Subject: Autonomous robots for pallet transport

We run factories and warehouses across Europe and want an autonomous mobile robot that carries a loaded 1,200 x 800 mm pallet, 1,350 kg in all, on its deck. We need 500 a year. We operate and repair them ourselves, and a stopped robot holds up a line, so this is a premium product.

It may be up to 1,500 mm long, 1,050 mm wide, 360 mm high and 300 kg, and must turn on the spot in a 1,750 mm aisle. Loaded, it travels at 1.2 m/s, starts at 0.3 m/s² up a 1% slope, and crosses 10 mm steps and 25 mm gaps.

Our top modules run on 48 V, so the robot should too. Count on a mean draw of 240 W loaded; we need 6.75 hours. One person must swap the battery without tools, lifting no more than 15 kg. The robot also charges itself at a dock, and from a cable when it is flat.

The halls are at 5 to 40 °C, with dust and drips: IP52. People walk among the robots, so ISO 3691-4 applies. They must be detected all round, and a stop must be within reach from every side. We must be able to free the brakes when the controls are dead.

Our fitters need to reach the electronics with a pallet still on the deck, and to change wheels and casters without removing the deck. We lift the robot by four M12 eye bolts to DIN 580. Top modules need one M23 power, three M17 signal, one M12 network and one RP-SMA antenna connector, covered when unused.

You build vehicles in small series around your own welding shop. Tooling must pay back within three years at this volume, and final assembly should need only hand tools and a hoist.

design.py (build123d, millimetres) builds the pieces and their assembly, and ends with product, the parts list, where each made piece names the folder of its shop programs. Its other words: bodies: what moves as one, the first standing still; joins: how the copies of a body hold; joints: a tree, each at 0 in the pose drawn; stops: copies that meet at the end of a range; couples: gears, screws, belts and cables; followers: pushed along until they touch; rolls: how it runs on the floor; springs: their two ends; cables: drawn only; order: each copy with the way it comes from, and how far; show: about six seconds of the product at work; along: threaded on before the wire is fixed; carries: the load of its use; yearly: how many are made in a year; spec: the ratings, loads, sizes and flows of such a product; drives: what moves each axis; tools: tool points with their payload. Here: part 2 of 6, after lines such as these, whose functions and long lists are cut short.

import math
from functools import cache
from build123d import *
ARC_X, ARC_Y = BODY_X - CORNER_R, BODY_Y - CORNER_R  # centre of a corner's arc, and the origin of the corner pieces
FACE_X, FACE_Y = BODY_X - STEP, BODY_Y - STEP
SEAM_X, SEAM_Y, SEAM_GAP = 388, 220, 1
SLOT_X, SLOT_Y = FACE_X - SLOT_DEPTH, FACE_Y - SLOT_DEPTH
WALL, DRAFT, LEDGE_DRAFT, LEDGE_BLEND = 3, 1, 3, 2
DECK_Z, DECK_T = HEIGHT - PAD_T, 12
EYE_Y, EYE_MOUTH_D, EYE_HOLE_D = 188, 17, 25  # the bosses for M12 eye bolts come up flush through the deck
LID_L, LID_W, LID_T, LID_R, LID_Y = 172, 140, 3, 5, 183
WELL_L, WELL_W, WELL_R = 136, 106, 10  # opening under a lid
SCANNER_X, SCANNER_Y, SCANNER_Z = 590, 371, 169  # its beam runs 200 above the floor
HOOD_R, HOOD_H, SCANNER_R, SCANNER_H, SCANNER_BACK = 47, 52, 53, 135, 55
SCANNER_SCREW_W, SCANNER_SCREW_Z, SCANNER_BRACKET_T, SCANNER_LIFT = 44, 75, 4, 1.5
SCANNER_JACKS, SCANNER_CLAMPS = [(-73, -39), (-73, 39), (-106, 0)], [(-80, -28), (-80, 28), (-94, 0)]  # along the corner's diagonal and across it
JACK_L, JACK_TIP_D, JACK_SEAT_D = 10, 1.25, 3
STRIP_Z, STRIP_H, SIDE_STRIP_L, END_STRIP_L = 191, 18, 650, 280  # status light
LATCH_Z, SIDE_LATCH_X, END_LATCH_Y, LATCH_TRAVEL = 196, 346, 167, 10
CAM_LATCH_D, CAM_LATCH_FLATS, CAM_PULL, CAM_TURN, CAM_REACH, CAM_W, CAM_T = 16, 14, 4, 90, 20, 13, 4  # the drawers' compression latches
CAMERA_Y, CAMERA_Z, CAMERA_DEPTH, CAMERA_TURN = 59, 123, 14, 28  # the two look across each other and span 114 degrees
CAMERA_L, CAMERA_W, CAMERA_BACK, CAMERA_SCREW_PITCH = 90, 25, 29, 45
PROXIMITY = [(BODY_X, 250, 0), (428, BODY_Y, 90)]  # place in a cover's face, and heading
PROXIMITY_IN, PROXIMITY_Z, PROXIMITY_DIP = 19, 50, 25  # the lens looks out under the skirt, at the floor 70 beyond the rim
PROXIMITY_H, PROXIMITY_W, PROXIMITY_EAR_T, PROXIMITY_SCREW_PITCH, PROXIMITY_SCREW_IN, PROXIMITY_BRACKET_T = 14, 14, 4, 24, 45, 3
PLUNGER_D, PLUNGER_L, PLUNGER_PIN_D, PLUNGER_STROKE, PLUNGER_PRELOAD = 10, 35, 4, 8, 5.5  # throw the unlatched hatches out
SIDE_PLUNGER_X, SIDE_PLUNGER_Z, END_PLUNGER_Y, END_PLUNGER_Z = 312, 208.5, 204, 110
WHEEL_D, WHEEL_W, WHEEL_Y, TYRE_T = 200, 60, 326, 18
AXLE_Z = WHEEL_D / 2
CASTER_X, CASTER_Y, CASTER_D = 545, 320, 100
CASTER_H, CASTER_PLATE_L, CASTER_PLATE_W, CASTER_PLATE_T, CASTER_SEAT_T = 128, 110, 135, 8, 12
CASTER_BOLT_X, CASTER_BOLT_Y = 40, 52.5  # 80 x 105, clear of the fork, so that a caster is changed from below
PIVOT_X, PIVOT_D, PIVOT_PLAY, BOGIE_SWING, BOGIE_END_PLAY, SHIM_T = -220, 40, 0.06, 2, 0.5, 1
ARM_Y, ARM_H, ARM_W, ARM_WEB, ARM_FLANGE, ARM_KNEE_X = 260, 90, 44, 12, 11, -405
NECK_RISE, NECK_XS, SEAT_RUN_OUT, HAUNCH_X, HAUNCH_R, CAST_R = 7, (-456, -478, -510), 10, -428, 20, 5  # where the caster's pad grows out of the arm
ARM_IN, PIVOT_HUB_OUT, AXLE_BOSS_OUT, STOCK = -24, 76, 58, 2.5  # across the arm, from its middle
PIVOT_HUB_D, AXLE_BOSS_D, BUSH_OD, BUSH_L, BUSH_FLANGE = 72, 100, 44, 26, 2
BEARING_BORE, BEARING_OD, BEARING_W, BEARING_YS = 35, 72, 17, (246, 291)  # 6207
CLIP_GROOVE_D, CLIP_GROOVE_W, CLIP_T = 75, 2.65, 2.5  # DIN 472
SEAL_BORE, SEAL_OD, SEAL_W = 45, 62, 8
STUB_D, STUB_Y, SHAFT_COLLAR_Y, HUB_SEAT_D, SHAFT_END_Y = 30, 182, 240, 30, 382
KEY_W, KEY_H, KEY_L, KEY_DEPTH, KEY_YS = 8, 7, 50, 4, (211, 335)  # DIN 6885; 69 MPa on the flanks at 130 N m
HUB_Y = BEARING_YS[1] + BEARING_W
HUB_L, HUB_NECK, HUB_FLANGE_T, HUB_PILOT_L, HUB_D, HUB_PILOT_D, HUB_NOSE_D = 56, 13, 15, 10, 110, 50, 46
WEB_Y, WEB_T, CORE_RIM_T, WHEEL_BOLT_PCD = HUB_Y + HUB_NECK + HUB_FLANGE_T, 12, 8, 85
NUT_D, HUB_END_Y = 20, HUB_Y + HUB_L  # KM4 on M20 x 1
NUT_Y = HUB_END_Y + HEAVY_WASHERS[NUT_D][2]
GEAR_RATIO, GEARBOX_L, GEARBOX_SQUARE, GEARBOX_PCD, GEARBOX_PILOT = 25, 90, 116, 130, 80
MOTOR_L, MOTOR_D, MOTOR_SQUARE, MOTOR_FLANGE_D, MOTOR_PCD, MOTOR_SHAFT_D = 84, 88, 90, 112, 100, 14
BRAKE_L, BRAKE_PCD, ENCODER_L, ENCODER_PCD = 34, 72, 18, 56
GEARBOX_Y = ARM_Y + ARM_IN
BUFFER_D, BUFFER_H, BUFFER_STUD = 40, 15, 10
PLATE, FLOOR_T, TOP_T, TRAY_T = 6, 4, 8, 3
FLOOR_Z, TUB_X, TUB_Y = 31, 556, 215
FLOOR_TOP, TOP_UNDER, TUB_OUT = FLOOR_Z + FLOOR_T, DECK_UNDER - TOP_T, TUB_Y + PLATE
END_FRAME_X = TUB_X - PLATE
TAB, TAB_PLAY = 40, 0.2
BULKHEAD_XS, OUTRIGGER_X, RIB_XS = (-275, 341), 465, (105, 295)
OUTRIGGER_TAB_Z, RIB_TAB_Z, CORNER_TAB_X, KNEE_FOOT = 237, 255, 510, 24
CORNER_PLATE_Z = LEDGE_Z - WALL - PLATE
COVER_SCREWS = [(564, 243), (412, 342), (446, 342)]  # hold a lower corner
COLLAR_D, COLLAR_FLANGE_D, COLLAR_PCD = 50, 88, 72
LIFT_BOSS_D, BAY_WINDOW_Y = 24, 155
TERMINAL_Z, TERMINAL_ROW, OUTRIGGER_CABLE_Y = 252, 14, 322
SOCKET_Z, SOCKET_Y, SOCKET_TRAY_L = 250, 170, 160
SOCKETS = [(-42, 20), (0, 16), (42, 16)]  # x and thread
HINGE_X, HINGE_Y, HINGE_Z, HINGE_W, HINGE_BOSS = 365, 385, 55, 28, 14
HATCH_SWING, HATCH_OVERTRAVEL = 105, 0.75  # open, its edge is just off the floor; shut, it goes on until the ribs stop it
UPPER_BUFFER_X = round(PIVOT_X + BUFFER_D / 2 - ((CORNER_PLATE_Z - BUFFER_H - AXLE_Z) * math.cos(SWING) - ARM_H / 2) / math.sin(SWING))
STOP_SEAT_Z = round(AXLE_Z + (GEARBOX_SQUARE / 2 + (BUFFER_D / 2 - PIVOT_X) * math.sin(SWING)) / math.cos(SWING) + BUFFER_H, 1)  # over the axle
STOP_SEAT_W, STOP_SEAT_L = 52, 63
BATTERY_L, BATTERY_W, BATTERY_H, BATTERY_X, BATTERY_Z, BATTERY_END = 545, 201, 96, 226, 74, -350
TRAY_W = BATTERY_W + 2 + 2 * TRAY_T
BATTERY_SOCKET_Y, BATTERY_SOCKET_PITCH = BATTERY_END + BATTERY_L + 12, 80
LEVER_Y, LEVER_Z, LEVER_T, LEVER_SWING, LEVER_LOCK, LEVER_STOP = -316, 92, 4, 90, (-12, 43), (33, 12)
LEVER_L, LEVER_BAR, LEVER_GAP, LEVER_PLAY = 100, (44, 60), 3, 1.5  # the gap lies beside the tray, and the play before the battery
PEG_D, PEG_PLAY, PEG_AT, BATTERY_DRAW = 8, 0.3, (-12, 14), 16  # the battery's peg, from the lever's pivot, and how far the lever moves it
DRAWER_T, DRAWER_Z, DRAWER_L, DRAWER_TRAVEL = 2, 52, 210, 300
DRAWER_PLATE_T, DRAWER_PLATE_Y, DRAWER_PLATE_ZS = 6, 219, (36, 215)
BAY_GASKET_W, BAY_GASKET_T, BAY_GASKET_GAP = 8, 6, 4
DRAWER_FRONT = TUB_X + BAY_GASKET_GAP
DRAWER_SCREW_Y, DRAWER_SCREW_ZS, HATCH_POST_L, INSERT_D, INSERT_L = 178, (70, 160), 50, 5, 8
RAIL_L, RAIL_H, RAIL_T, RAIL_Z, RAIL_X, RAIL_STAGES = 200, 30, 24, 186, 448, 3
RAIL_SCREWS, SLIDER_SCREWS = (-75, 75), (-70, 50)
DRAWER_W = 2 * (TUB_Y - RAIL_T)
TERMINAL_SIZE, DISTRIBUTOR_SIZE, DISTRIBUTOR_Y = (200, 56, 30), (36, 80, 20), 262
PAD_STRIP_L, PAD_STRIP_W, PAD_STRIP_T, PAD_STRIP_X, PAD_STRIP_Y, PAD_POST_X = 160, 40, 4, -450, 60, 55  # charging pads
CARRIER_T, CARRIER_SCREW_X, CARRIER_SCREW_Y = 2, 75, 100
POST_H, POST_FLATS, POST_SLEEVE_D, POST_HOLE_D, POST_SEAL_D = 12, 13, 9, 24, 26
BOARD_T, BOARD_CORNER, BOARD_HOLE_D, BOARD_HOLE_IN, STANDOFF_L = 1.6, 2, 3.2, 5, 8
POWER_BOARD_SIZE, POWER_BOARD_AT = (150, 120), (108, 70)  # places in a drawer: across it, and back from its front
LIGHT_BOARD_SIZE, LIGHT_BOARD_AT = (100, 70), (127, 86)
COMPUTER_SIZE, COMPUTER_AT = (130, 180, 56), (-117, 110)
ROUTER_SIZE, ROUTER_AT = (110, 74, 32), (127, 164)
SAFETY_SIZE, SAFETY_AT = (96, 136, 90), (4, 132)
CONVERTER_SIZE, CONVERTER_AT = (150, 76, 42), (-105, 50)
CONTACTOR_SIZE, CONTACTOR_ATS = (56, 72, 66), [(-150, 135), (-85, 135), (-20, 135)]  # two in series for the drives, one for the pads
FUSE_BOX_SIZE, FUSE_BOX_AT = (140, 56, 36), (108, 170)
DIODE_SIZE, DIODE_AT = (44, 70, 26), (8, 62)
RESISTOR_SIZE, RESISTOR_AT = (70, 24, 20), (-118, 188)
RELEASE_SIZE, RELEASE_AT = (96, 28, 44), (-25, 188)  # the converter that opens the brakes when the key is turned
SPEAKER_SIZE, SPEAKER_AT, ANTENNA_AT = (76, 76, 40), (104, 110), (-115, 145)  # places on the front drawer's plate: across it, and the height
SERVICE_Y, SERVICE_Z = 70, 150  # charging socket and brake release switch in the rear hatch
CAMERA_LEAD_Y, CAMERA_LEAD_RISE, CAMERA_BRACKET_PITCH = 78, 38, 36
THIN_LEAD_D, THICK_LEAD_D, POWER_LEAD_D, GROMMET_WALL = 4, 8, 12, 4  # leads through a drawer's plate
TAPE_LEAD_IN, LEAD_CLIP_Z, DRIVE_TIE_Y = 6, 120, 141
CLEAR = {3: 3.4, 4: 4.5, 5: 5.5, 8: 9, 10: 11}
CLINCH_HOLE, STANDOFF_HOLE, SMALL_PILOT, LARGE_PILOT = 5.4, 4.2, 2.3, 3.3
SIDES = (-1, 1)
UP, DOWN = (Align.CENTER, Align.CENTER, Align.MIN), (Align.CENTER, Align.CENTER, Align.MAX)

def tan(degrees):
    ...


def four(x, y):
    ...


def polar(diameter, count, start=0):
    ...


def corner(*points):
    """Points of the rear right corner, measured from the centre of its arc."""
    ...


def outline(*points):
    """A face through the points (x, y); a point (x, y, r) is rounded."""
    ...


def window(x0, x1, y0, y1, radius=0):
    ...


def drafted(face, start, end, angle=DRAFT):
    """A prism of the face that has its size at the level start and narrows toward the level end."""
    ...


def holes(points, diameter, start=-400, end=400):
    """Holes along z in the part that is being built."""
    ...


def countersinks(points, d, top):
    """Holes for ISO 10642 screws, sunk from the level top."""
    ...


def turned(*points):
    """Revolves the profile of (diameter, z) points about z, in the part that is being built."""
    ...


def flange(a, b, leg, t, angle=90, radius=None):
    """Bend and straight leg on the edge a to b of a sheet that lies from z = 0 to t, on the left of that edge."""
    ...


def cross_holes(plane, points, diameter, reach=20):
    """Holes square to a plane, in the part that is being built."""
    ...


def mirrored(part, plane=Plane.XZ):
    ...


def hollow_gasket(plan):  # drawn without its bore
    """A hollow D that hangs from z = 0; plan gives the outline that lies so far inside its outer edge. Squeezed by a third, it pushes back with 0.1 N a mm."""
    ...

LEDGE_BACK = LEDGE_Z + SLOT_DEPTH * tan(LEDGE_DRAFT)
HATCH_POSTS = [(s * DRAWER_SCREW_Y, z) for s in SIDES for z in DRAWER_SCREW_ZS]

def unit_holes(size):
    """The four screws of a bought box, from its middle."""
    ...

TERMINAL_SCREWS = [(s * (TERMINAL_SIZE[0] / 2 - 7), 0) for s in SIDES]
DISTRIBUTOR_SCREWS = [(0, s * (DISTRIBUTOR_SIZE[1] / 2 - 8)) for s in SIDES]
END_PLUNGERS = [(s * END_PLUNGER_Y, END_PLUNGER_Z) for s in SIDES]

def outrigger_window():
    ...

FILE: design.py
@cache
def make_end_frame():
    """Closes a bay round its drawer: the gasket seats on its face, and the latches' cams bear on its back. x is across the robot and y the height."""
    narrow, wide = DRAWER_W / 2 + 3, TUB_Y - 5
    sill, step, head = DRAWER_Z - 6, RAIL_Z - RAIL_H / 2 - 3, RAIL_Z + RAIL_H / 2 + 3
    half = [(narrow, sill, 6), (narrow, step, 3), (wide, step, 3), (wide, head, 3)]
    with BuildPart() as frame:
        with BuildSketch():
            add(window(-TUB_OUT, TUB_OUT, FLOOR_Z, TOP_UNDER))
            add(outline(*half, *[(-x, *rest) for x, *rest in reversed(half)]), mode=Mode.SUBTRACT)
        extrude(amount=PLATE)
        holes([(x, TERMINAL_Z) for x, _ in TERMINAL_SCREWS], 5)
        holes(END_PLUNGERS, PLUNGER_D)
    return frame.part


@cache
def make_outrigger():
    """x runs out from the side wall, y is the height."""
    reach, foot = SLOT_Y - 2 * WALL - 2 - TUB_OUT, CORNER_PLATE_Z + PLATE
    with BuildPart() as plate:
        with BuildSketch():
            add(window(0, reach, foot, TOP_UNDER))
            add(window(0.5 - PLATE, 0, OUTRIGGER_TAB_Z - TAB / 2, OUTRIGGER_TAB_Z + TAB / 2))
            add(outrigger_window(), mode=Mode.SUBTRACT)
        extrude(amount=PLATE)
        holes([(DISTRIBUTOR_Y - TUB_OUT, OUTRIGGER_TAB_Z + z) for _, z in DISTRIBUTOR_SCREWS], CLEAR[5] + 1)
    return plate.part


RIB_END_Y = SLOT_Y - 20


@cache
def make_rib():
    """Carries the top frame; its nose stops the side hatch short of the wheel."""
    reach, foot, bar = RIB_END_Y - TUB_OUT, BATTERY_Z + BATTERY_H + 3, 12
    top = LEDGE_BACK - 1
    nose = SLOT_Y - WALL - (top - HINGE_Z) * tan(HATCH_OVERTRAVEL) - TUB_OUT
    with BuildPart() as plate:
        with BuildSketch():
            add(outline((0, foot), (nose, foot, 1.5), (nose, top, 0.5), (reach, top, 4), (reach, TOP_UNDER), (0, TOP_UNDER)))
            add([outline((2 * bar, foot + bar, 4), (reach - bar, foot + bar, 6), (reach - bar, TOP_UNDER - 2.5 * bar, 4)),
                 outline((bar, foot + 2.5 * bar, 4), (reach - 2 * bar, TOP_UNDER - bar, 4), (bar, TOP_UNDER - bar, 6))], mode=Mode.SUBTRACT)
            add(window(0.5 - PLATE, 0, RIB_TAB_Z - TAB / 2, RIB_TAB_Z + TAB / 2))
        extrude(amount=PLATE)
    return plate.part


@cache
def make_plunger_tab():
    """Welded to a rib; its origin lies on the plunger's axis."""
    root, half = RIB_XS[1] + PLATE / 2 - SIDE_PLUNGER_X, 12
    with BuildPart() as tab:
        extrude(outline((root, -half), (half, -half, 6), (half, half, 6), (root, half)), PLATE)
        holes([(0, 0)], PLUNGER_D)
    return tab.part


STOP_STUD = (0, ARM_Y - TUB_OUT)


@cache
def make_stop_seat():
    """Holds the buffer over a drive axle, which bears the whole wheel load on a crest; y runs out from the side wall."""
    with BuildPart() as seat:
        with BuildSketch():
            add(outline((-STOP_SEAT_W / 2, 0), (STOP_SEAT_W / 2, 0), (STOP_SEAT_W / 2, STOP_SEAT_L, 10), (-STOP_SEAT_W / 2, STOP_SEAT_L, 10)))
            add(window(-TAB / 2, TAB / 2, 0.5 - PLATE, 0))
        extrude(amount=CASTER_SEAT_T)
        holes([STOP_STUD], 8)
    return seat.part


@cache
def make_stop_rib():
    """Leads the load of a stop's seat into the side wall and the top frame."""
    with BuildPart() as plate:
        with BuildSketch():
            add(window(0, STOP_SEAT_L - PLATE, STOP_SEAT_Z + CASTER_SEAT_T, TOP_UNDER))
            add(window(0.5 - PLATE, 0, RIB_TAB_Z - TAB / 2, RIB_TAB_Z + TAB / 2))
        extrude(amount=PLATE)
    return plate.part


def scanner_point(along, across):
    """A point measured from the scanner's axis: outward along the corner's diagonal, and across it."""
    return SCANNER_X + (along - across) / math.sqrt(2), SCANNER_Y + (along + across) / math.sqrt(2)


def proximity_screws():
    return [tuple(Vector(x, y) + Vector(-PROXIMITY_SCREW_IN, s * PROXIMITY_SCREW_PITCH / 2).rotate(Axis.Z, heading))[:2] for x, y, heading in PROXIMITY for s in SIDES]


def corner_plate_taps():
    return {4: corner(*proximity_screws()), 5: corner(*COVER_SCREWS, *[scanner_point(*p) for p in SCANNER_CLAMPS]), 8: corner((-UPPER_BUFFER_X, ARM_Y))}


END_EYE_CABLES, SIDE_EYE_CABLE, LEAD_HOLE_D = {-1: (515, 233), 1: (566, 270)}, (420, 300), 12  # at the front, the end sensor's lead goes down between side wall and bogie
UNDER_PLATE_Z, WALL_CLIP_X, BRACKET_CLIP_Z = CORNER_PLATE_Z - 14, 543, 115
JACK_SEATS = corner(*[scanner_point(*p) for p in SCANNER_JACKS])


@cache
def make_corner_plate():
    """Carries a lower corner cover, its proximity sensors, a scanner and the buffer over the bogie's front."""
    diagonal = sum(scanner_point(-SCANNER_BACK - 1, 0))
    x0, x1, y1, y2 = SEAM_X + 10, FACE_X - 13, TUB_OUT + 9, FACE_Y - 15
    shape = corner((x0, TUB_OUT), (TUB_X, TUB_OUT), (TUB_X + 9, y1 - 4), (x1, y1 - 4), (x1, 272), (diagonal - 272, 272), (diagonal - y2, y2), (x0, y2))
    with BuildPart() as plate:
        with BuildSketch():
            add(outline(*[(*p, 4) if k > 2 else p for k, p in enumerate(shape)]))
            add(window(CORNER_TAB_X - TAB / 2 - ARC_X, CORNER_TAB_X + TAB / 2 - ARC_X, TUB_Y + 0.5 - ARC_Y, TUB_OUT - ARC_Y))
        extrude(amount=PLATE)
        holes(corner(*END_EYE_CABLES.values(), SIDE_EYE_CABLE), LEAD_HOLE_D)
        holes(JACK_SEATS, JACK_SEAT_D)
        for d, points in corner_plate_taps().items():
            holes(points, d)
    return plate.part


@cache
def make_caster_seat():
    """Its origin lies on the swivel's axis."""
    wall, back, x, y = TUB_OUT - CASTER_Y, OUTRIGGER_X - CASTER_X - 12, CASTER_PLATE_L / 2, CASTER_PLATE_W / 2
    with BuildPart() as seat:
        with BuildSketch():
            add(outline((back, wall), (END_FRAME_X - CASTER_X, wall), (x, -y, 10), (x, y, 10), (-x, y, 10), (back, 42, 10)))
            add(window(CORNER_TAB_X - CASTER_X - TAB / 2, CORNER_TAB_X - CASTER_X + TAB / 2, wall - PLATE + 0.5, wall))
        extrude(amount=CASTER_SEAT_T)
        holes(four(CASTER_BOLT_X, CASTER_BOLT_Y), 8)
    return seat.part


@cache
def make_gusset():
    high = CORNER_PLATE_Z - CASTER_H - CASTER_SEAT_T
    with BuildPart() as plate:
        extrude(outline((0, 0), (135, 0), (135, 10, 3), (105, high), (0, high)), PLATE)
    return plate.part


@cache
def make_knee():
    """Stands under a caster's seat, and leads a side blow on the caster down into the floor."""
    high = CASTER_H - FLOOR_TOP
    with BuildPart() as plate:
        extrude(outline((0, 0), (KNEE_FOOT, 0), (55, high - 8, 3), (55, high), (0, high)), PLATE)
    return plate.part


COLLAR_L = ARM_Y + ARM_IN - BUSH_FLANGE - TUB_Y
COLLAR_SET_SCREW = (PLATE + COLLAR_L) / 2


def collar_profile():
    return [(COLLAR_D - 2, 0), (COLLAR_D, 1), (COLLAR_D, PLATE), (COLLAR_FLANGE_D - 1, PLATE), (COLLAR_FLANGE_D, PLATE + 0.5), (COLLAR_FLANGE_D, COLLAR_L - 1), (COLLAR_FLANGE_D - 2, COLLAR_L)]


@cache
def make_pivot_collar():
    """Its spigot has play in the side wall, so that the shaft lines both collars up before their screws are tightened."""
    with BuildPart() as collar:
        turned((PIVOT_D + 2, 0), *collar_profile(), (PIVOT_D + 2, COLLAR_L), (PIVOT_D, COLLAR_L - 1), (PIVOT_D, 1))
        holes(polar(COLLAR_PCD, 4, 45), 8)
        with Locations(Location((0, 0, COLLAR_SET_SCREW), (0, 90, 0))):
            Cylinder(4, COLLAR_FLANGE_D, align=UP, mode=Mode.SUBTRACT)
    return collar.part


LIFT_BOSS_L, LIFT_SPIGOT_L, EYE_THREAD, EYE_THREAD_L = 36, DECK_Z - TOP_UNDER, 12, 23


def lifting_boss_profile():
    shoulder, body = LIFT_BOSS_L - LIFT_SPIGOT_L, LIFT_BOSS_D + 7
    return [(LIFT_BOSS_D - 1, LIFT_BOSS_L), (LIFT_BOSS_D, LIFT_BOSS_L - 0.5), (LIFT_BOSS_D, shoulder), (body, shoulder), (body, 0)]


@cache
def make_lifting_boss():
    """Takes the whole shank of a DIN 580 M12 eye bolt; blind, so that no drip reaches the drawer below."""
    with BuildPart() as lug:
        turned((0, LIFT_BOSS_L), *lifting_boss_profile(), (0, 0))
        holes([(0, 0)], EYE_THREAD, LIFT_BOSS_L - EYE_THREAD_L, LIFT_BOSS_L)
        with Locations((0, 0, LIFT_BOSS_L)):
            Cone(EYE_THREAD / 2, EYE_MOUTH_D / 2, (EYE_MOUTH_D - EYE_THREAD) / 2, align=DOWN, mode=Mode.SUBTRACT)
    return lug.part


def channel(half_width, y0, y1, height, t):
    """A U of sheet along y; its floor lies from z = 0 to t."""
    x = half_width - 2 * t
    with BuildPart() as u:
        extrude(window(-x, x, y0, y1), t)
        add([flange((x, y0), (x, y1), height - 2 * t, t), flange((-x, y1), (-x, y0), height - 2 * t, t)])
    return u.part


@cache
def make_socket_tray():
    """Holds the top module's sockets under a lid."""
    with BuildPart() as tray:
        add(channel(SOCKET_TRAY_L / 2, -WELL_W / 2, TUB_Y - LID_Y, TOP_UNDER - SOCKET_Z + TRAY_T, TRAY_T))
        for x, thread in SOCKETS:
            holes([(x, SOCKET_Y - LID_Y)], thread + 0.4)
    return tray.part


LEVER_PIN_D, LOCK_PIN_D, STOP_PIN_D = 10, 5, 6
LEVER_PIN_TOP, LEVER_PIN_FOOT = LEVER_T + 0.3, -LEVER_GAP - TRAY_T
TRAY_SIDE, LEVER_HOLE, LEVER_HOLE_D = Plane.YZ.offset(TRAY_W / 2), (LEVER_Y, LEVER_Z - BATTERY_Z + TRAY_T), LEVER_PIN_D + 0.2


@cache
def folded_tray():
    under, side = BATTERY_Z - TRAY_T, TRAY_SIDE
    with BuildPart() as tray:
        add(channel(TRAY_W / 2, BATTERY_END + 2, TUB_OUT + 9, LEVER_Z + LEVER_LOCK[1] + 10 - under, TRAY_T))
        holes([(s * BATTERY_SOCKET_PITCH / 2, BATTERY_SOCKET_Y) for s in SIDES], CLINCH_HOLE)
        cross_holes(side, [(LEVER_Y + LEVER_LOCK[0], LEVER_Z + LEVER_LOCK[1] - under)], LOCK_PIN_D + 0.8, 2 * TRAY_T)
        cross_holes(side, [(LEVER_Y + LEVER_STOP[0], LEVER_Z + LEVER_STOP[1] - under)], STOP_PIN_D + 0.1, 2 * TRAY_T)
        low, high, end = LEVER_Z + PEG_AT[1] - under - PEG_D / 2 - 1, LEVER_Z + PEG_AT[1] - under + PEG_D / 2 + 1, LEVER_Y + PEG_AT[0] + PEG_D / 2 + 2
        extrude(side * outline((BATTERY_END, low - 3), (BATTERY_END + 8, low), (end, low, 4), (end, high, 4), (BATTERY_END + 8, high), (BATTERY_END, high + 3)),
                2 * TRAY_T, both=True, mode=Mode.SUBTRACT)  # for the battery's peg
    return tray.part


@cache
def make_battery_tray():
    """The hole for the lever's pin is drilled after folding, so that it stands true to the tray's floor."""
    with BuildPart() as tray:
        add(folded_tray())
        cross_holes(TRAY_SIDE, [LEVER_HOLE], LEVER_HOLE_D, 2 * TRAY_T)
    return tray.part


def lever_pin_profile():
    journal, collar = LEVER_PIN_D - 0.3, 15
    return [(journal - 0.8, LEVER_PIN_TOP), (journal, LEVER_PIN_TOP - 0.4), (journal, 0), (collar, 0), (collar, -LEVER_GAP), (LEVER_PIN_D, -LEVER_GAP), (LEVER_PIN_D, LEVER_PIN_FOOT)]


@cache
def make_lever_pin():
    """Welded into the battery tray; z = 0 is the face that the lever runs on."""
    with BuildPart() as pin:
        turned((5, LEVER_PIN_TOP), *lever_pin_profile(), (5, LEVER_PIN_FOOT))
    return pin.part


def lever_slot():
    """Its walls are involutes of the circle that the peg's way touches, so that they press straight along that way at every angle.
    The inner wall ends in an arc round the pivot, which leaves the drawn pack well within the outer wall's reach."""
    (home, height), half = PEG_AT, (PEG_D + PEG_PLAY) / 2
    rest = math.hypot(home - BATTERY_DRAW, height) - half
    on_wall = lambda start, turn: Vector(start - height * math.radians(turn), height).rotate(Axis.Z, -turn)
    inner_turn = math.degrees((math.sqrt(rest ** 2 - height ** 2) + home + half) / height)
    inner, outer = ([on_wall(home + side * half, turn * k / 6) for k in range(7)] for side, turn in ((1, inner_turn), (-1, LEVER_SWING)))
    dwell = [inner[-1].rotate(Axis.Z, -turn) for turn in (0, 25, 50)]
    with BuildSketch() as slot:
        with BuildLine():
            for arc in [wall[k:k + 3] for wall in (inner, outer) for k in (0, 2, 4)] + [dwell, (inner[0], (home, height - half), outer[0])]:
                ThreePointArc(*arc)
            Polyline(dwell[-1], (dwell[-1].X, outer[-1].Y), outer[-1])
        make_face()
    return slot.face()


@cache
def make_battery_lever():
    """The arm lies in xy with its pivot at the origin; x points inward and y up. Its slot draws the battery's peg out and the pack off its contacts as it
    is lowered, and presses them home as it is raised: 130 N from 60 N at the bar, with a friction of 0.3. Lowered, it is too long for the hatch to shut."""
    bend, (low, high) = BATTERY_END - LEVER_Y + LEVER_T - LEVER_PLAY, LEVER_BAR
    half, heel, toe = LEVER_STOP[1] - STOP_PIN_D / 2, LEVER_STOP[0] + 5, 18
    with BuildPart() as lever:
        with BuildSketch():
            add(outline((-half, -heel, 3), (half, -heel, 3), (half, -4, 10), (toe, 8, 10), (toe, 30), (half, 30), (half, LEVER_L, 6), (-half, LEVER_L, 6),
                        (-half, high + 14, 10), (bend, high), (bend, 4, 10), (-half, -18, 10)))
            add(lever_slot(), mode=Mode.SUBTRACT)
        extrude(amount=LEVER_T)
        add(flange((bend, high), (bend, low), 110, LEVER_T).mirror(Plane.XY.offset(LEVER_T / 2)))
        holes([(0, 0)], LEVER_PIN_D)
        holes([LEVER_LOCK], 10)  # M10 x 1 for the lock pin
    return lever.part


SCANNER_FOOT_Z = CORNER_PLATE_Z + PLATE + SCANNER_LIFT


def on_scanner_foot(points):
    return [(along + SCANNER_BACK, across) for along, across in points]


@cache
def make_scanner_bracket():
    """Its upright lies behind x = 0. Three pointed screws in its foot stand in holes of a corner plate: they locate the scanner and level its beam."""
    t, half, edge = SCANNER_BRACKET_T, SCANNER_SCREW_W / 2 + 10, 7
    _, (front, wide), (back, _) = on_scanner_foot(SCANNER_JACKS)
    side = [(-2 * t, half), (front + edge, half), (front + edge, wide + edge, 4), (front - 4, wide + edge, 5), (back - edge, edge, 6)]
    with BuildPart() as bracket:
        extrude(outline(*side, *[(x, -y, *r) for x, y, *r in reversed(side)]), t)
        add(flange((-2 * t, -half), (-2 * t, half), SCANNER_Z + SCANNER_SCREW_Z + 12 - SCANNER_FOOT_Z - 2 * t, t))
        holes(on_scanner_foot(SCANNER_JACKS), 5)
        holes(on_scanner_foot(SCANNER_CLAMPS), CLEAR[5] + 0.5)
        cross_holes(Plane.YZ, [(s * SCANNER_SCREW_W / 2, SCANNER_Z + SCANNER_SCREW_Z - SCANNER_FOOT_Z) for s in SIDES], CLEAR[5], 2 * t)
    return bracket.part


# A proximity sensor's bracket has the front of its leg on z = 0; z points inward and y is the height.
DIP, PROXIMITY_REACH = math.radians(PROXIMITY_DIP), 19  # from the lower bend to the sensor's middle
PROXIMITY_SEAT = Plane((0, PROXIMITY_Z + PROXIMITY_H * math.sin(DIP), 2 * PROXIMITY_BRACKET_T * (1 - math.cos(DIP)) + PROXIMITY_REACH * math.sin(DIP)),
                       x_dir=(0, -math.cos(DIP), math.sin(DIP)), z_dir=(0, -math.sin(DIP), -math.cos(DIP)))
PROXIMITY_KNEE = PROXIMITY_SEAT.origin.Y + PROXIMITY_REACH * math.cos(DIP) + 2 * PROXIMITY_BRACKET_T * math.sin(DIP)
PROXIMITY_LEG_IN = PROXIMITY_IN + PROXIMITY_H * math.cos(DIP) - PROXIMITY_SEAT.origin.Z
PROXIMITY_SCREWS = [(s * PROXIMITY_SCREW_PITCH / 2, 0) for s in SIDES]


@cache
def make_proximity_bracket():
    """Hangs under a corner plate, and holds its sensor at the skirt's edge."""
    t, narrow, wide = PROXIMITY_BRACKET_T, PROXIMITY_W / 2 + 1, PROXIMITY_SCREW_PITCH / 2 + 6
    top, screws_in = CORNER_PLATE_Z - 2 * t, PROXIMITY_SCREW_IN - PROXIMITY_LEG_IN
    side = [(narrow, PROXIMITY_KNEE), (narrow, top - 30, 10), (wide, top - 12, 6), (wide, top)]
    with BuildPart() as bracket:
        extrude(outline(*side, *[(-x, *rest) for x, *rest in reversed(side)]), t)
        add([flange((wide, top), (-wide, top), screws_in + 5.5 - 2 * t, t), flange((-narrow, PROXIMITY_KNEE), (narrow, PROXIMITY_KNEE), PROXIMITY_REACH + wide, t, PROXIMITY_DIP)])
        cross_holes(Plane.XZ.offset(-CORNER_PLATE_Z), [(x, screws_in) for x, _ in PROXIMITY_SCREWS], CLEAR[4], 2 * t)
        cross_holes(PROXIMITY_SEAT, PROXIMITY_SCREWS, 4, t + 0.1)
    return bracket.part


# ---------------------------------------------------------------- Drawers
# A drawer's front is at y = 0 and it reaches back along +y; its floor lies from z = 0.

def board_holes(size):
    """In the corners, and on a large board in the middle of each edge as well."""
    x, y = size[0] / 2 - BOARD_HOLE_IN, size[1] / 2 - BOARD_HOLE_IN
    return four(x, y) + ([p for s in SIDES for p in ((s * x, 0), (0, s * y))] if size[0] > 120 else [])


def shifted(points, by):
    return [(x + by[0], y + by[1]) for x, y in points]


FRONT_UNITS = [(COMPUTER_SIZE, COMPUTER_AT), (ROUTER_SIZE, ROUTER_AT), (SAFETY_SIZE, SAFETY_AT)]
REAR_UNITS = [(CONVERTER_SIZE, CONVERTER_AT), *[(CONTACTOR_SIZE, place) for place in CONTACTOR_ATS], (FUSE_BOX_SIZE, FUSE_BOX_AT), (DIODE_SIZE, DIODE_AT), (RESISTOR_SIZE, RESISTOR_AT),
              (RELEASE_SIZE, RELEASE_AT)]
RAIL_BACK = DRAWER_FRONT - RAIL_X


def unit_screws(size):
    """A box in a drawer is held at two opposite corners."""
    return unit_holes(size)[::3]


def drawer(units, board_size, board_at):
    """The plate and the hatch are screwed to two flanges of its side walls, so that the rails hold the plate upright against its gasket."""
    t, x = DRAWER_T, DRAWER_W / 2 - 2 * DRAWER_T
    side, tab = RAIL_Z + 12 - DRAWER_Z - 2 * t, DRAWER_SCREW_ZS[1] + 12 - DRAWER_Z
    start, end, inside = 2 * t, DRAWER_L - 4 * t, DRAWER_SCREW_Y - 10
    half = [(x, start), (x, end), (x - 2 * t, end), (x - 2 * t, DRAWER_L - 2 * t)]
    front = Plane((DRAWER_W / 2, 0, 0), x_dir=(0, 0, 1), z_dir=(-1, 0, 0)) * flange((4 * t, start), (tab, start), x - inside, t)
    with BuildPart() as tray:
        extrude(outline(*half, *[(-u, v) for u, v in reversed(half)]), t)
        add([flange((x, start), (x, end), side, t), flange((-x, end), (-x, start), side, t), front, front.mirror(Plane.YZ)])
        add([flange((x - 2 * t, DRAWER_L - 2 * t), (2 * t - x, DRAWER_L - 2 * t), 40, t), flange((2 * t - inside, start), (inside - 2 * t, start), 10, t)])
        cross_holes(Plane.XZ, [(u, z - DRAWER_Z) for u, z in HATCH_POSTS], CLEAR[4] + 0.5, 2 * t)
        cross_holes(Plane.YZ, [(RAIL_BACK - y, RAIL_Z - DRAWER_Z) for y in SLIDER_SCREWS], CLEAR[4], DRAWER_W)
        holes([p for size, place in units for p in shifted(unit_screws(size), place)], CLEAR[4])
        holes(shifted(board_holes(board_size), board_at), STANDOFF_HOLE)
    return tray.part


@cache
def make_front_drawer():
    return drawer(FRONT_UNITS, LIGHT_BOARD_SIZE, LIGHT_BOARD_AT)


@cache
def make_rear_drawer():
    return drawer(REAR_UNITS, POWER_BOARD_SIZE, POWER_BOARD_AT)


# A drawer's plate seals its bay. Its back lies on z = 0; x is across the drawer and y the height.
STRIP_LEAD = (END_STRIP_L / 2 - TAPE_LEAD_IN, STRIP_Z)
CAMERA_LEADS = [(s * CAMERA_LEAD_Y, CAMERA_Z + CAMERA_LEAD_RISE) for s in SIDES]
SERVICE_LEADS = [(s * SERVICE_Y, SERVICE_Z) for s in SIDES]
CAMERA_BRACKET_SCREWS = [(0, s * CAMERA_BRACKET_PITCH / 2) for s in SIDES]
CAM_LATCHES = [(s * END_LATCH_Y, LATCH_Z) for s in SIDES]

def cam_latch_spigot(play=0.0):
    """Two flats keep a latch from turning in the plate."""
    flat = CAM_LATCH_FLATS / 2 + play
    return disc(0, CAM_LATCH_D + 2 * play) & window(-CAM_LATCH_D, CAM_LATCH_D, -flat, flat)


def drawer_plate_plan(margin=0):
    return window(margin - DRAWER_PLATE_Y, DRAWER_PLATE_Y - margin, DRAWER_PLATE_ZS[0] + margin, DRAWER_PLATE_ZS[1] - margin, BAY_GASKET_W + 1 - margin)


@cache
def drawer_plate():
    with BuildPart() as plate:
        extrude(drawer_plate_plan(), DRAWER_PLATE_T)
        holes(HATCH_POSTS, CLEAR[4])
        holes([STRIP_LEAD], THIN_LEAD_D + 2 * GROMMET_WALL)
        with BuildSketch():
            with Locations(*CAM_LATCHES):
                add(cam_latch_spigot(0.15))
        extrude(amount=DRAWER_PLATE_T, mode=Mode.SUBTRACT)
    return plate.part


@cache
def make_front_drawer_plate():
    with BuildPart() as plate:
        add(drawer_plate())
        holes(CAMERA_LEADS, THIN_LEAD_D + 2 * GROMMET_WALL)
        holes(shifted(CAMERA_BRACKET_SCREWS, (0, CAMERA_Z)), CLINCH_HOLE)
        holes([ANTENNA_AT], 16.4)
        holes(shifted([(-x, y) for x, y in unit_screws(SPEAKER_SIZE)], SPEAKER_AT), CLEAR[4])
        holes([SPEAKER_AT], 52)  # lets the sound out; the speaker's cone closes it
    return plate.part


@cache
def make_rear_drawer_plate():
    with BuildPart() as plate:
        add(drawer_plate())
        for at, d in zip(SERVICE_LEADS, (POWER_LEAD_D, THICK_LEAD_D)):
            holes([at], d + 2 * GROMMET_WALL)
    return plate.part


@cache
def make_bay_gasket():
    return hollow_gasket(drawer_plate_plan)


# The cameras' backs, across the drawer and before its plate
CAMERA_SEAT_X = CAMERA_Y + CAMERA_BACK * math.sin(math.radians(CAMERA_TURN))
CAMERA_WING_RISE = FACE_X - CAMERA_DEPTH - CAMERA_BACK * math.cos(math.radians(CAMERA_TURN)) - DRAWER_FRONT - DRAWER_PLATE_T
CAMERA_WEB_X = CAMERA_SEAT_X - DRAWER_T * tan(CAMERA_TURN / 2) - (CAMERA_WING_RISE - DRAWER_T) / tan(CAMERA_TURN)


@cache
def make_camera_bracket():
    """Its web lies in xy on the drawer's plate, with z toward the hatch; two wings carry the cameras."""
    t, turn, half = DRAWER_T, math.radians(CAMERA_TURN), CAMERA_SCREW_PITCH / 2 + 9
    leg = (CAMERA_SEAT_X - CAMERA_WEB_X - t * math.sin(turn)) / math.cos(turn)
    with BuildPart() as bracket:
        extrude(window(-CAMERA_WEB_X, CAMERA_WEB_X, -half, half), t)
        for s in SIDES:
            add(flange((s * CAMERA_WEB_X, -s * half), (s * CAMERA_WEB_X, s * half), leg + 9, t, CAMERA_TURN))
            wing = Plane((s * CAMERA_SEAT_X, 0, CAMERA_WING_RISE), x_dir=(0, 1, 0), z_dir=(-s * math.sin(turn), 0, math.cos(turn)))
            cross_holes(wing, [(e * CAMERA_SCREW_PITCH / 2, 0) for e in SIDES], CLEAR[3], 2 * t)
        holes(CAMERA_BRACKET_SCREWS, CLEAR[4])
    return bracket.part


@cache
def make_charging_pad():
    with BuildPart() as pad:
        with BuildSketch():
            RectangleRounded(PAD_STRIP_L, PAD_STRIP_W, 10)
        extrude(amount=PAD_STRIP_T)
        countersinks([(s * PAD_POST_X, 0) for s in SIDES], 4, PAD_STRIP_T)
    return pad.part


@cache
def make_pad_carrier():
    """Insulates the charging pads from the floor plate."""
    with BuildPart() as carrier:
        with BuildSketch():
            RectangleRounded(PAD_STRIP_L + 20, 2 * CARRIER_SCREW_Y + 20, 10)
        extrude(amount=CARRIER_T)
        holes(four(PAD_POST_X, PAD_STRIP_Y), POST_SLEEVE_D + 0.4)
        holes(four(CARRIER_SCREW_X, CARRIER_SCREW_Y), CLEAR[4] + 0.5)
    return carrier.part


# The left bogie has its origin on the axle, in the middle of the arm; y is up and z outward.

SEAT_Y = CASTER_H - AXLE_Z  # the caster's seat
CASTER_BOLTS = [(x - CASTER_X, z + CASTER_Y - ARM_Y) for x, z in four(CASTER_BOLT_X, CASTER_BOLT_Y)]  # (x, z)
PAD_OUT = CASTER_Y - ARM_Y + CASTER_BOLT_Y + 12.5
CAST_DRAFT = 1.5
CLIP_Z = BEARING_YS[0] - CLIP_GROOVE_W - ARM_Y
SHOULDER_Z = HUB_Y - ARM_Y
PILOT_DEPTH, GEARBOX_THREAD, LEAD_IN = 2.5, 15, 0.8
CASTER_SEAT_END, GATE_FACE = CASTER_PLATE_L / 2 + 1 - CASTER_X, GEARBOX_SQUARE / 2 - 2
FIXTURE_D, WEB_HOLES, FLANGE_HOLES = 6.6, [(x, s * 18) for x in (-88, -290) for s in SIDES], [(x, s * 14) for x in (-120, -385) for s in SIDES]  # hold the casting on the mill
BORE_MOUTHS = [(PIVOT_X, BUSH_OD, PIVOT_HUB_OUT, 1), (0, SEAL_OD, AXLE_BOSS_OUT, 1),  # x, diameter, z and the side that it opens to
               (PIVOT_X, BUSH_OD, ARM_IN, -1), (0, GEARBOX_PILOT, ARM_IN, -1), (0, BEARING_OD, ARM_IN + PILOT_DEPTH, -1)]


def disc(x, diameter):
    return Face(Wire.make_circle(diameter / 2, Plane((x, 0, 0))))


def plan_prism(*points):
    """A prism through the arm's whole height, from points (x, z)."""
    return extrude(Plane.XZ * outline(*points), ARM_H, both=True, mode=Mode.PRIVATE)


@cache
def bogie_pattern():
    """The arm as it leaves the sand, parted at z = 0, before cores and machining. It is deep right up to the caster's seat,
    and a haunch ties the whole width of the pad to it."""
    top, nose, under = ARM_H / 2, -CASTER_X - 54, SEAT_Y - STOCK - 2
    crest = [(x, top + rise, 30) for x, rise in zip(NECK_XS, (0, NECK_RISE, NECK_RISE))] + [(nose, top, 6), (nose, under, 6)]
    arm = outline((0, -top), (0, top), *crest, (CASTER_SEAT_END + 5, under, 12), (ARM_KNEE_X, -top, 30))
    pad = outline((ARM_KNEE_X, under), (ARM_KNEE_X, top), *crest)
    side, far = ARM_W / 2 - 2, nose - 10
    haunch = plan_prism((far, 0), (ARM_KNEE_X, 0), (ARM_KNEE_X, side), (HAUNCH_X, side, HAUNCH_R), (CASTER_SEAT_END, PAD_OUT - 20, HAUNCH_R), (CASTER_SEAT_END - 2, PAD_OUT + 20), (far, PAD_OUT + 20))
    cove = outline((0, side), (0, ARM_W / 2), *[(under + z * tan(DRAFT), z, *r) for z, *r in ((ARM_W / 2, CAST_R), (ARM_W,))], (SEAT_Y, ARM_W), (SEAT_Y, side))  # fillet under the haunch
    inside, hub = top - ARM_FLANGE, PIVOT_HUB_D / 2 + 8
    pockets = [window(PIVOT_X + hub, -GEARBOX_SQUARE / 2 - 10, -inside, inside, 12), window(ARM_KNEE_X, PIVOT_X - hub, -inside, inside, 12)]
    with BuildPart() as casting:
        for s in SIDES:
            add(drafted(arm, 0, s * ARM_W / 2, DRAFT))
        add(drafted(pad, 0, PAD_OUT) & haunch)
        add(extrude(Plane.YZ * cove, far, dir=(1, 0, 0), mode=Mode.PRIVATE) & drafted(arm, 0, PAD_OUT) & haunch)
        for s in SIDES:
            for pocket in pockets:
                hollow = drafted(pocket, s * ARM_W / 2, s * ARM_WEB / 2, 2 * CAST_DRAFT)
                add(hollow.fillet(4, hollow.edges().group_by(Axis.Z)[0 if s > 0 else -1]), mode=Mode.SUBTRACT)
        square = window(-GEARBOX_SQUARE / 2, GEARBOX_SQUARE / 2, -GEARBOX_SQUARE / 2, GEARBOX_SQUARE / 2, 12)
        add([drafted(square, 0, ARM_IN - STOCK, CAST_DRAFT), drafted(disc(0, AXLE_BOSS_D + 4), 0, AXLE_BOSS_OUT, CAST_DRAFT)])
        add(drafted(window(-BUFFER_D / 2 - 6, BUFFER_D / 2 + 6, inside, GEARBOX_SQUARE / 2, 4), 0, ARM_W / 2 + 2, CAST_DRAFT))  # meets the buffer over the axle
        add([drafted(disc(PIVOT_X, PIVOT_HUB_D), 0, level, CAST_DRAFT) for level in (ARM_IN - STOCK, PAD_OUT)])  # the casting stands on hub and pad
        fillet([edge for edge in casting.edges().filter_by(GeomType.CIRCLE) if edge.is_closed and 1 < abs(edge.center().Z) <= ARM_W / 2 + 0.1], 3)
    return casting.part


@cache
def make_left_bogie_arm():
    axle, pivot, raw = [(0, 0)], [(PIVOT_X, 0)], ARM_IN - 2 * STOCK
    with BuildPart() as arm:
        add(bogie_pattern())
        with Locations((0, 0, ARM_IN)):
            Box(2 * CASTER_X, 2 * ARM_H, 2 * STOCK, align=DOWN, mode=Mode.SUBTRACT)  # gearbox face and thrust face
        holes(pivot, 2 * PIVOT_HUB_D, PIVOT_HUB_OUT)
        with Locations((GATE_FACE, 0, 0)):
            Box(STOCK, 2 * ARM_H, ARM_H, align=(Align.MIN, Align.CENTER, Align.CENTER), mode=Mode.SUBTRACT)
        end = CASTER_SEAT_END + SEAT_RUN_OUT
        extrude(outline((-2 * CASTER_X, SEAT_Y), (end, SEAT_Y, SEAT_RUN_OUT), (end, -ARM_H), (-2 * CASTER_X, -ARM_H)), 2 * PAD_OUT, both=True, mode=Mode.SUBTRACT)  # caster seat
        holes(pivot, BUSH_OD)
        holes(axle, SEAL_OD)
        holes(axle, BEARING_OD, raw, SHOULDER_Z)
        holes(axle, GEARBOX_PILOT, raw, ARM_IN + PILOT_DEPTH)
        holes(axle, CLIP_GROOVE_D, CLIP_Z, CLIP_Z + CLIP_GROOVE_W)
        for x, diameter, z, side in BORE_MOUTHS:
            with Locations(Location((x, 0, z), (90 - 90 * side, 0, 0))):
                Cone(diameter / 2, diameter / 2 + LEAD_IN, LEAD_IN, align=DOWN, mode=Mode.SUBTRACT)
        holes(polar(GEARBOX_PCD, 4, 45), 8, raw, ARM_IN + GEARBOX_THREAD)
        holes(WEB_HOLES, FIXTURE_D)
        cross_holes(Plane.XZ, FLANGE_HOLES, FIXTURE_D, ARM_H)
        cross_holes(Plane.XZ, CASTER_BOLTS, 8, ARM_H)
    return arm.part


@cache
def make_right_bogie_arm():
    return mirrored(make_left_bogie_arm(), Plane.XY)


SHIM_Y = ARM_Y + PIVOT_HUB_OUT + BUSH_FLANGE
PIVOT_HALF = SHIM_Y + SHIM_T + BOGIE_END_PLAY  # the shims are chosen from 0.5 to 1.5 to suit the welded frame's width
PIVOT_THREAD, PIVOT_CHAMFER, KEEPER_D, KEEPER_T = 28, 0.4, 56, 6
DOG_D, DOG_L, DOG_SCREW_L, DIMPLE_D, DIMPLE_DEPTH, DIMPLE_POINT = 5.5, 4, 20, 5.6, 3.5, 1.7
DIMPLE = ((PIVOT_D - PIVOT_PLAY) / 2, 0, TUB_Y + COLLAR_SET_SCREW)


@cache
def make_pivot_shaft():
    """The dog of the left collar's set screw stands in its dimple, which sets the shaft's place."""
    d = PIVOT_D - PIVOT_PLAY
    with BuildPart() as shaft:
        Cylinder(d / 2, 2 * PIVOT_HALF)
        chamfer(shaft.edges().filter_by(GeomType.CIRCLE), PIVOT_CHAMFER)
        for s in SIDES:
            holes([(0, 0)], 10, s * (PIVOT_HALF - PIVOT_THREAD), s * PIVOT_HALF)
        with Locations(Plane(DIMPLE, z_dir=(-1, 0, 0)).offset(DIMPLE_DEPTH)):
            Cylinder(DIMPLE_D / 2, DIMPLE_DEPTH, align=DOWN, mode=Mode.SUBTRACT)
            Cone(DIMPLE_D / 2, 0, DIMPLE_POINT, align=UP, mode=Mode.SUBTRACT)
    return shaft.part


@cache
def make_keeper():
    with BuildPart() as keeper:
        Cylinder(KEEPER_D / 2, KEEPER_T, align=UP)
        holes([(0, 0)], CLEAR[10])
    return keeper.part


# Parts on the axle have z outward, and start at z = 0 where no other origin is given.
HUB_SEAT_Y, THREAD_Y = HUB_Y - 1.5, HUB_END_Y + 3
CENTRE_DEPTH = 3
LOCK_SLOT_W, LOCK_SLOT_FLOOR = 4, 8.5  # for the tab of an MB4 washer


def drive_shaft_profile():
    """(diameter, z) from the gearbox end, where z is 0, to the locknut's."""
    steps = [(STUB_D - 2.02, STUB_Y), (STUB_D - 0.02, STUB_Y + 1), (STUB_D - 0.02, SHAFT_COLLAR_Y), (44, SHAFT_COLLAR_Y), (44, BEARING_YS[0]), (BEARING_BORE + 0.015, BEARING_YS[0]),
             (BEARING_BORE + 0.015, HUB_SEAT_Y - 1), (BEARING_BORE - 2, HUB_SEAT_Y), (HUB_SEAT_D - 0.02, HUB_SEAT_Y), (HUB_SEAT_D - 0.02, HUB_END_Y - 2), (HUB_SEAT_D - 2, HUB_END_Y - 1),
             (NUT_D, HUB_END_Y - 1), (NUT_D, SHAFT_END_Y - 1), (NUT_D - 2, SHAFT_END_Y)]
    return [(d, y - STUB_Y) for d, y in steps]


def shaft_slots():
    """The floors of the two keyways and of the lock washer's slot, with their depths."""
    slots = [(d / 2 - KEY_DEPTH, y, KEY_L, KEY_W, KEY_DEPTH) for d, y in zip((STUB_D, HUB_SEAT_D), KEY_YS)]
    slots.append((LOCK_SLOT_FLOOR, SHAFT_END_Y, 2 * (SHAFT_END_Y - NUT_Y + 0.9), LOCK_SLOT_W, NUT_D / 2 - LOCK_SLOT_FLOOR))
    floors = []
    for x, y, length, width, depth in slots:
        with BuildSketch(Plane.YZ.offset(x)) as floor:
            with Locations((0, y - STUB_Y)):
                SlotOverall(length, width, rotation=90)
        floors.append((floor.sketch.face(), depth))
    return floors


@cache
def make_drive_shaft():
    slots, length = shaft_slots(), SHAFT_END_Y - STUB_Y
    with BuildPart() as shaft:
        turned((0, 0), *drive_shaft_profile(), (2 * CENTRE_DEPTH * tan(30), length), (0, length - CENTRE_DEPTH))
        for floor, depth in slots:
            extrude(floor, depth + 1, dir=(1, 0, 0), mode=Mode.SUBTRACT)
    return shaft.part


BEARING_GAP = BEARING_YS[1] - BEARING_YS[0] - BEARING_W
INNER_SPACER, OUTER_SPACER = (BEARING_BORE + 0.3, 44, BEARING_GAP), (64, BEARING_OD - 0.2, BEARING_GAP)  # bore, outside and length


def sleeve(bore, outside, length):
    with BuildPart() as spacer:
        turned((bore + 1, 0), (outside - 1, 0), (outside, 0.5), (outside, length - 0.5), (outside - 1, length), (bore + 1, length), (bore, length - 0.5), (bore, 0.5))
    return spacer.part


@cache
def make_inner_spacer():
    return sleeve(*INNER_SPACER)


@cache
def make_outer_spacer():
    return sleeve(*OUTER_SPACER)


def hub_profile():
    """The outside, from the end that bears on the bearing."""
    face, end = HUB_NECK + HUB_FLANGE_T, HUB_NECK + HUB_FLANGE_T + HUB_PILOT_L
    pilot = HUB_PILOT_D - 0.04
    return [(SEAL_BORE - 2, 0), (SEAL_BORE, 2), (SEAL_BORE, HUB_NECK), (HUB_D - 2, HUB_NECK), (HUB_D - 1, HUB_NECK + 0.5), (HUB_D - 1, face - 0.5), (HUB_D - 2, face), (pilot, face), (pilot, end),
            (HUB_NOSE_D, end + 3), (HUB_NOSE_D, HUB_L - 0.5), (HUB_NOSE_D - 1, HUB_L)]


KEYWAY_RISE = KEY_H - KEY_DEPTH + 0.3


@cache
def make_wheel_hub():
    end = hub_profile()[-1][1]
    with BuildPart() as hub:
        turned(*hub_profile(), (HUB_SEAT_D + 1, end), (HUB_SEAT_D, end - 0.5), (HUB_SEAT_D, 0.5), (HUB_SEAT_D + 1, 0))
        extrude(window(0, HUB_SEAT_D / 2 + KEYWAY_RISE, -KEY_W / 2, KEY_W / 2), end, mode=Mode.SUBTRACT)
        holes(polar(WHEEL_BOLT_PCD, 4, 45), 10)
    return hub.part


CORE_D = WHEEL_D - 2 * TYRE_T
CORE_WEB = WEB_Y - (WHEEL_Y - WHEEL_W / 2)


def core_profiles():
    """The tyre's seat, the deep recess with the pilot's bore, and the shallow recess."""
    seat, inside, outer = CORE_D - 0.1, CORE_D - 2 * CORE_RIM_T, CORE_WEB + WEB_T
    return ([(seat - 2, 0), (seat, 1), (seat, WHEEL_W - 1), (seat - 2, WHEEL_W)],
            [(inside + 2, 0), (inside, 1), (inside, CORE_WEB, 1.2), (HUB_PILOT_D + 2, CORE_WEB), (HUB_PILOT_D, CORE_WEB + 1), (HUB_PILOT_D, outer)],
            [(inside + 2, WHEEL_W), (inside, WHEEL_W - 1), (inside, outer, 1.2)])


@cache
def make_wheel_core():
    """Dished, so that the outer bearing reaches into it; z = 0 is its inner edge."""
    seat, deep, shallow = core_profiles()
    with BuildPart() as core:
        turned(*seat, *shallow, *reversed(deep))
        holes(polar(WHEEL_BOLT_PCD, 4, 45), CLEAR[10])
    return core.part


@cache
def make_tyre():
    with BuildPart() as tyre:
        turned((CORE_D, 0), (WHEEL_D, 0, 4), (WHEEL_D, WHEEL_W, 4), (CORE_D, WHEEL_W))
    return tyre.part


def ring(bore, outside, width, edge=0):
    with BuildPart() as part:
        Cylinder(outside / 2, width, align=UP)
        holes([(0, 0)], bore)
        if edge:
            chamfer(part.edges().filter_by(GeomType.CIRCLE), edge)
    return part.part


@cache
def make_bearing_inner_ring():
    return ring(BEARING_BORE, 47, BEARING_W, 0.8)


@cache
def make_bearing_outer_ring():
    """With its balls and seals."""
    with BuildPart() as race:
        add(ring(47.1, BEARING_OD, BEARING_W, 0.8))
        for start, end in ((0, 0.5), (BEARING_W - 0.5, BEARING_W)):
            holes([(0, 0)], 62, start, end)
    return race.part


@cache
def make_circlip():
    outer, gap = CLIP_GROOVE_D / 2, 9.6
    with BuildPart() as clip:
        with BuildSketch():
            Circle(outer)
            with Locations((0, -1.3)):
                Circle(outer - 5.1, mode=Mode.SUBTRACT)
            with Locations((0, 3.9 - outer)):
                Rectangle(gap + 12, 7.8)
            Circle(outer, mode=Mode.INTERSECT)
            Rectangle(gap, 2 * outer, align=(Align.CENTER, Align.MAX), mode=Mode.SUBTRACT)
        extrude(amount=CLIP_T)
        holes([(s * 7.8, 5.6 - outer) for s in SIDES], 3)
    return clip.part


@cache
def make_shaft_seal():
    """The air side lies on z = 0."""
    w, outside = SEAL_W, SEAL_OD + 0.3  # its rubber coat is squeezed in the bore
    with BuildPart() as seal:
        turned((SEAL_OD - 1, 0), (outside, 0.8), (outside, w - 0.8), (SEAL_OD - 1, w), (SEAL_OD - 4.5, w), (SEAL_OD - 4.5, 2.2), (SEAL_BORE + 5, 2.2), (SEAL_BORE + 5.5, w - 0.4),
               (SEAL_BORE + 3.6, w - 0.4), (SEAL_BORE, 0.72 * w), (SEAL_BORE + 3.3, 2.2), (SEAL_BORE + 3.5, 0))
    return seal.part


@cache
def make_key():
    with BuildPart() as key:
        with BuildSketch():
            SlotOverall(KEY_L, KEY_W)
        extrude(amount=KEY_H)
    return key.part


@cache
def make_lock_washer():
    with BuildPart() as washer:
        with BuildSketch():
            Circle(13)
            with PolarLocations(14, 11):
                Rectangle(8, 4)
            Circle(NUT_D / 2 + 0.05, mode=Mode.SUBTRACT)
            add(window(LOCK_SLOT_FLOOR + 0.1, 12, -1.6, 1.6))
        extrude(amount=1)
    return washer.part


@cache
def make_locknut():
    with BuildPart() as nut:
        turned((NUT_D, 0), (26, 0), (32, 1.7), (32, 6), (NUT_D, 6))
        with PolarLocations(16, 4):
            Box(4, 4, 20, mode=Mode.SUBTRACT)
    return nut.part


@cache
def make_pivot_bush():
    """The flange lies under z = 0."""
    with BuildPart() as bush:
        turned((PIVOT_D, -BUSH_FLANGE), (53, -BUSH_FLANGE), (53, 0), (BUSH_OD + 0.06, 0), (BUSH_OD + 0.06, BUSH_L - BUSH_FLANGE - 1), (BUSH_OD - 1, BUSH_L - BUSH_FLANGE), (PIVOT_D, BUSH_L - BUSH_FLANGE))
    return bush.part


@cache
def make_buffer():
    with BuildPart() as buffer:
        turned((0, -BUFFER_STUD), (6.4, -BUFFER_STUD), (8, 0.8 - BUFFER_STUD), (8, 0), (BUFFER_D, 0), (BUFFER_D, BUFFER_H), (0, BUFFER_H))
    return buffer.part


@cache
def make_shim():
    return ring(PIVOT_D, 50, SHIM_T)


# Each unit of the drive has its mounting face on z = 0 and reaches inward along -z; y is up.

def flatted(diameter, start, end, play=0.0):
    """A shaft with a flat, or the bore for it."""
    with BuildPart() as shaft:
        with BuildSketch(Plane.XY.offset(start)):
            Circle(diameter / 2 + play)
            with Locations((0.42 * diameter + play, 0)):
                Rectangle(diameter, diameter, align=(Align.MIN, Align.CENTER), mode=Mode.SUBTRACT)
        extrude(amount=end - start)
    return shaft.part


def gland(radius, z, diameter, height):
    """A socket on top of the round part that is being built."""
    with Locations(Location((0, radius - 3, z), (-90, 0, 0))):
        Cylinder(diameter / 2, height + 3, align=UP)


MOTOR_PILOT, MOTOR_FLANGE_T, MOTOR_PLUG_Z, BRAKE_PLUG_Z, ENCODER_PLUG_Z, PLUG_H = 50, 10, -58, -22, -11, 12
BRAKE_D, ENCODER_D = 86, 48


def motor_flange(start, end):
    square = window(-MOTOR_SQUARE / 2, MOTOR_SQUARE / 2, -MOTOR_SQUARE / 2, MOTOR_SQUARE / 2)
    extrude((square & disc(0, MOTOR_FLANGE_D)).cut(disc(0, MOTOR_D - 4)).moved(Pos(0, 0, start)), end - start, dir=(0, 0, 1))


@cache
def make_gearbox_housing():
    with BuildPart() as housing:
        turned((50.2, 2.3), (GEARBOX_PILOT - 1, 2.3), (GEARBOX_PILOT - 0.04, 1.5), (GEARBOX_PILOT - 0.04, 0), (102, 0), (102, -GEARBOX_L),
               (MOTOR_PILOT, -GEARBOX_L), (MOTOR_PILOT, 3 - GEARBOX_L), (30.2, 3 - GEARBOX_L), (30.2, -70), (86, -70), (86, -20), (50.2, -20))
        motor_flange(-GEARBOX_L, 12 - GEARBOX_L)
        with BuildSketch():
            RectangleRounded(GEARBOX_SQUARE - 2, GEARBOX_SQUARE - 2, 11)
            Circle(50, mode=Mode.SUBTRACT)
        extrude(amount=-8)
        holes(polar(GEARBOX_PCD, 4, 45), CLEAR[8], -8, 0)
        holes(polar(MOTOR_PCD, 4, 45), 5, -GEARBOX_L, 10 - GEARBOX_L)
    return housing.part


@cache
def make_gearbox_output():
    """The planet carrier, with a keyed hollow shaft."""
    floor = STUB_Y - GEARBOX_Y - 2
    with BuildPart() as carrier:
        turned((STUB_D + 1, 2), (50, 2), (50, -20.2), (84, -20.2), (84, -60), (0, -60), (0, floor), (STUB_D, floor), (STUB_D, 1.5))
        extrude(window(0, STUB_D / 2 + KEYWAY_RISE, -KEY_W / 2, KEY_W / 2).moved(Pos(0, 0, 2)), floor - 2, mode=Mode.SUBTRACT)
    return carrier.part


@cache
def make_gearbox_input():
    """The sun pinion with its coupling."""
    with BuildPart() as sun:
        turned((0, -60.5), (36, -60.5), (36, -69.8), (30, -69.8), (30, 4 - GEARBOX_L), (0, 4 - GEARBOX_L))
        add(flatted(MOTOR_SHAFT_D, -GEARBOX_L, 28 - GEARBOX_L, 0.01), mode=Mode.SUBTRACT)
    return sun.part


@cache
def make_motor_housing():
    with BuildPart() as housing:
        turned((17.1, 2.5), (MOTOR_PILOT - 1, 2.5), (MOTOR_PILOT - 0.04, 1.7), (MOTOR_PILOT - 0.04, 0), (MOTOR_D, 0), (MOTOR_D, -MOTOR_L),
               (17.1, -MOTOR_L), (17.1, 10 - MOTOR_L), (MOTOR_D - 6, 10 - MOTOR_L), (MOTOR_D - 6, -MOTOR_FLANGE_T), (17.1, -MOTOR_FLANGE_T))
        motor_flange(4 - MOTOR_FLANGE_T, 0)
        gland(MOTOR_D / 2, MOTOR_PLUG_Z, 20, PLUG_H)
        holes(polar(MOTOR_PCD, 4, 45), CLEAR[5], -MOTOR_FLANGE_T, 0)
        holes(polar(BRAKE_PCD, 3, 30), 4, -MOTOR_L, 8 - MOTOR_L)
    return housing.part


@cache
def make_motor_stator():
    """Laminations and windings."""
    with BuildPart() as stator:
        turned((54, -18), (58, -18), (58, -11, 3), (78, -11, 3), (78, -18), (MOTOR_D - 6, -18), (MOTOR_D - 6, -66), (78, -66), (78, -73, 3), (58, -73, 3), (58, -66), (54, -66))
    return stator.part


@cache
def make_motor_rotor():
    tail = -MOTOR_L - BRAKE_L
    with BuildPart() as rotor:
        turned((0, 2.5), (17, 2.5), (17, -10.2), (26, -10.2), (26, -18), (53, -18), (53, -66), (26, -66), (26, 10.2 - MOTOR_L), (17, 10.2 - MOTOR_L), (17, -MOTOR_L), (0, -MOTOR_L))
        add([flatted(MOTOR_SHAFT_D, 2.5, 27), flatted(MOTOR_SHAFT_D, tail + 8, -MOTOR_L), flatted(8, tail - 13, tail + 8)])
    return rotor.part


@cache
def make_brake():
    """Magnet, springs and armature."""
    with BuildPart() as brake:
        turned((24.2, 0), (BRAKE_D, 0), (BRAKE_D, -BRAKE_L), (24.2, -BRAKE_L), (24.2, -11.1), (62, -11.1), (62, -3.9), (24.2, -3.9))
        gland(BRAKE_D / 2, BRAKE_PLUG_Z, 12, PLUG_H)
        holes(polar(BRAKE_PCD, 3, 30), CLEAR[4])
        holes(polar(ENCODER_PCD, 2), 3, -BRAKE_L, 8 - BRAKE_L)
    return brake.part


@cache
def make_brake_disc():
    with BuildPart() as lining:
        turned((0, -1), (24, -1), (24, -4), (60, -4), (60, -11), (24, -11), (24, -20), (0, -20))
        add(flatted(MOTOR_SHAFT_D, -BRAKE_L, 0, 0.01), mode=Mode.SUBTRACT)
    return lining.part
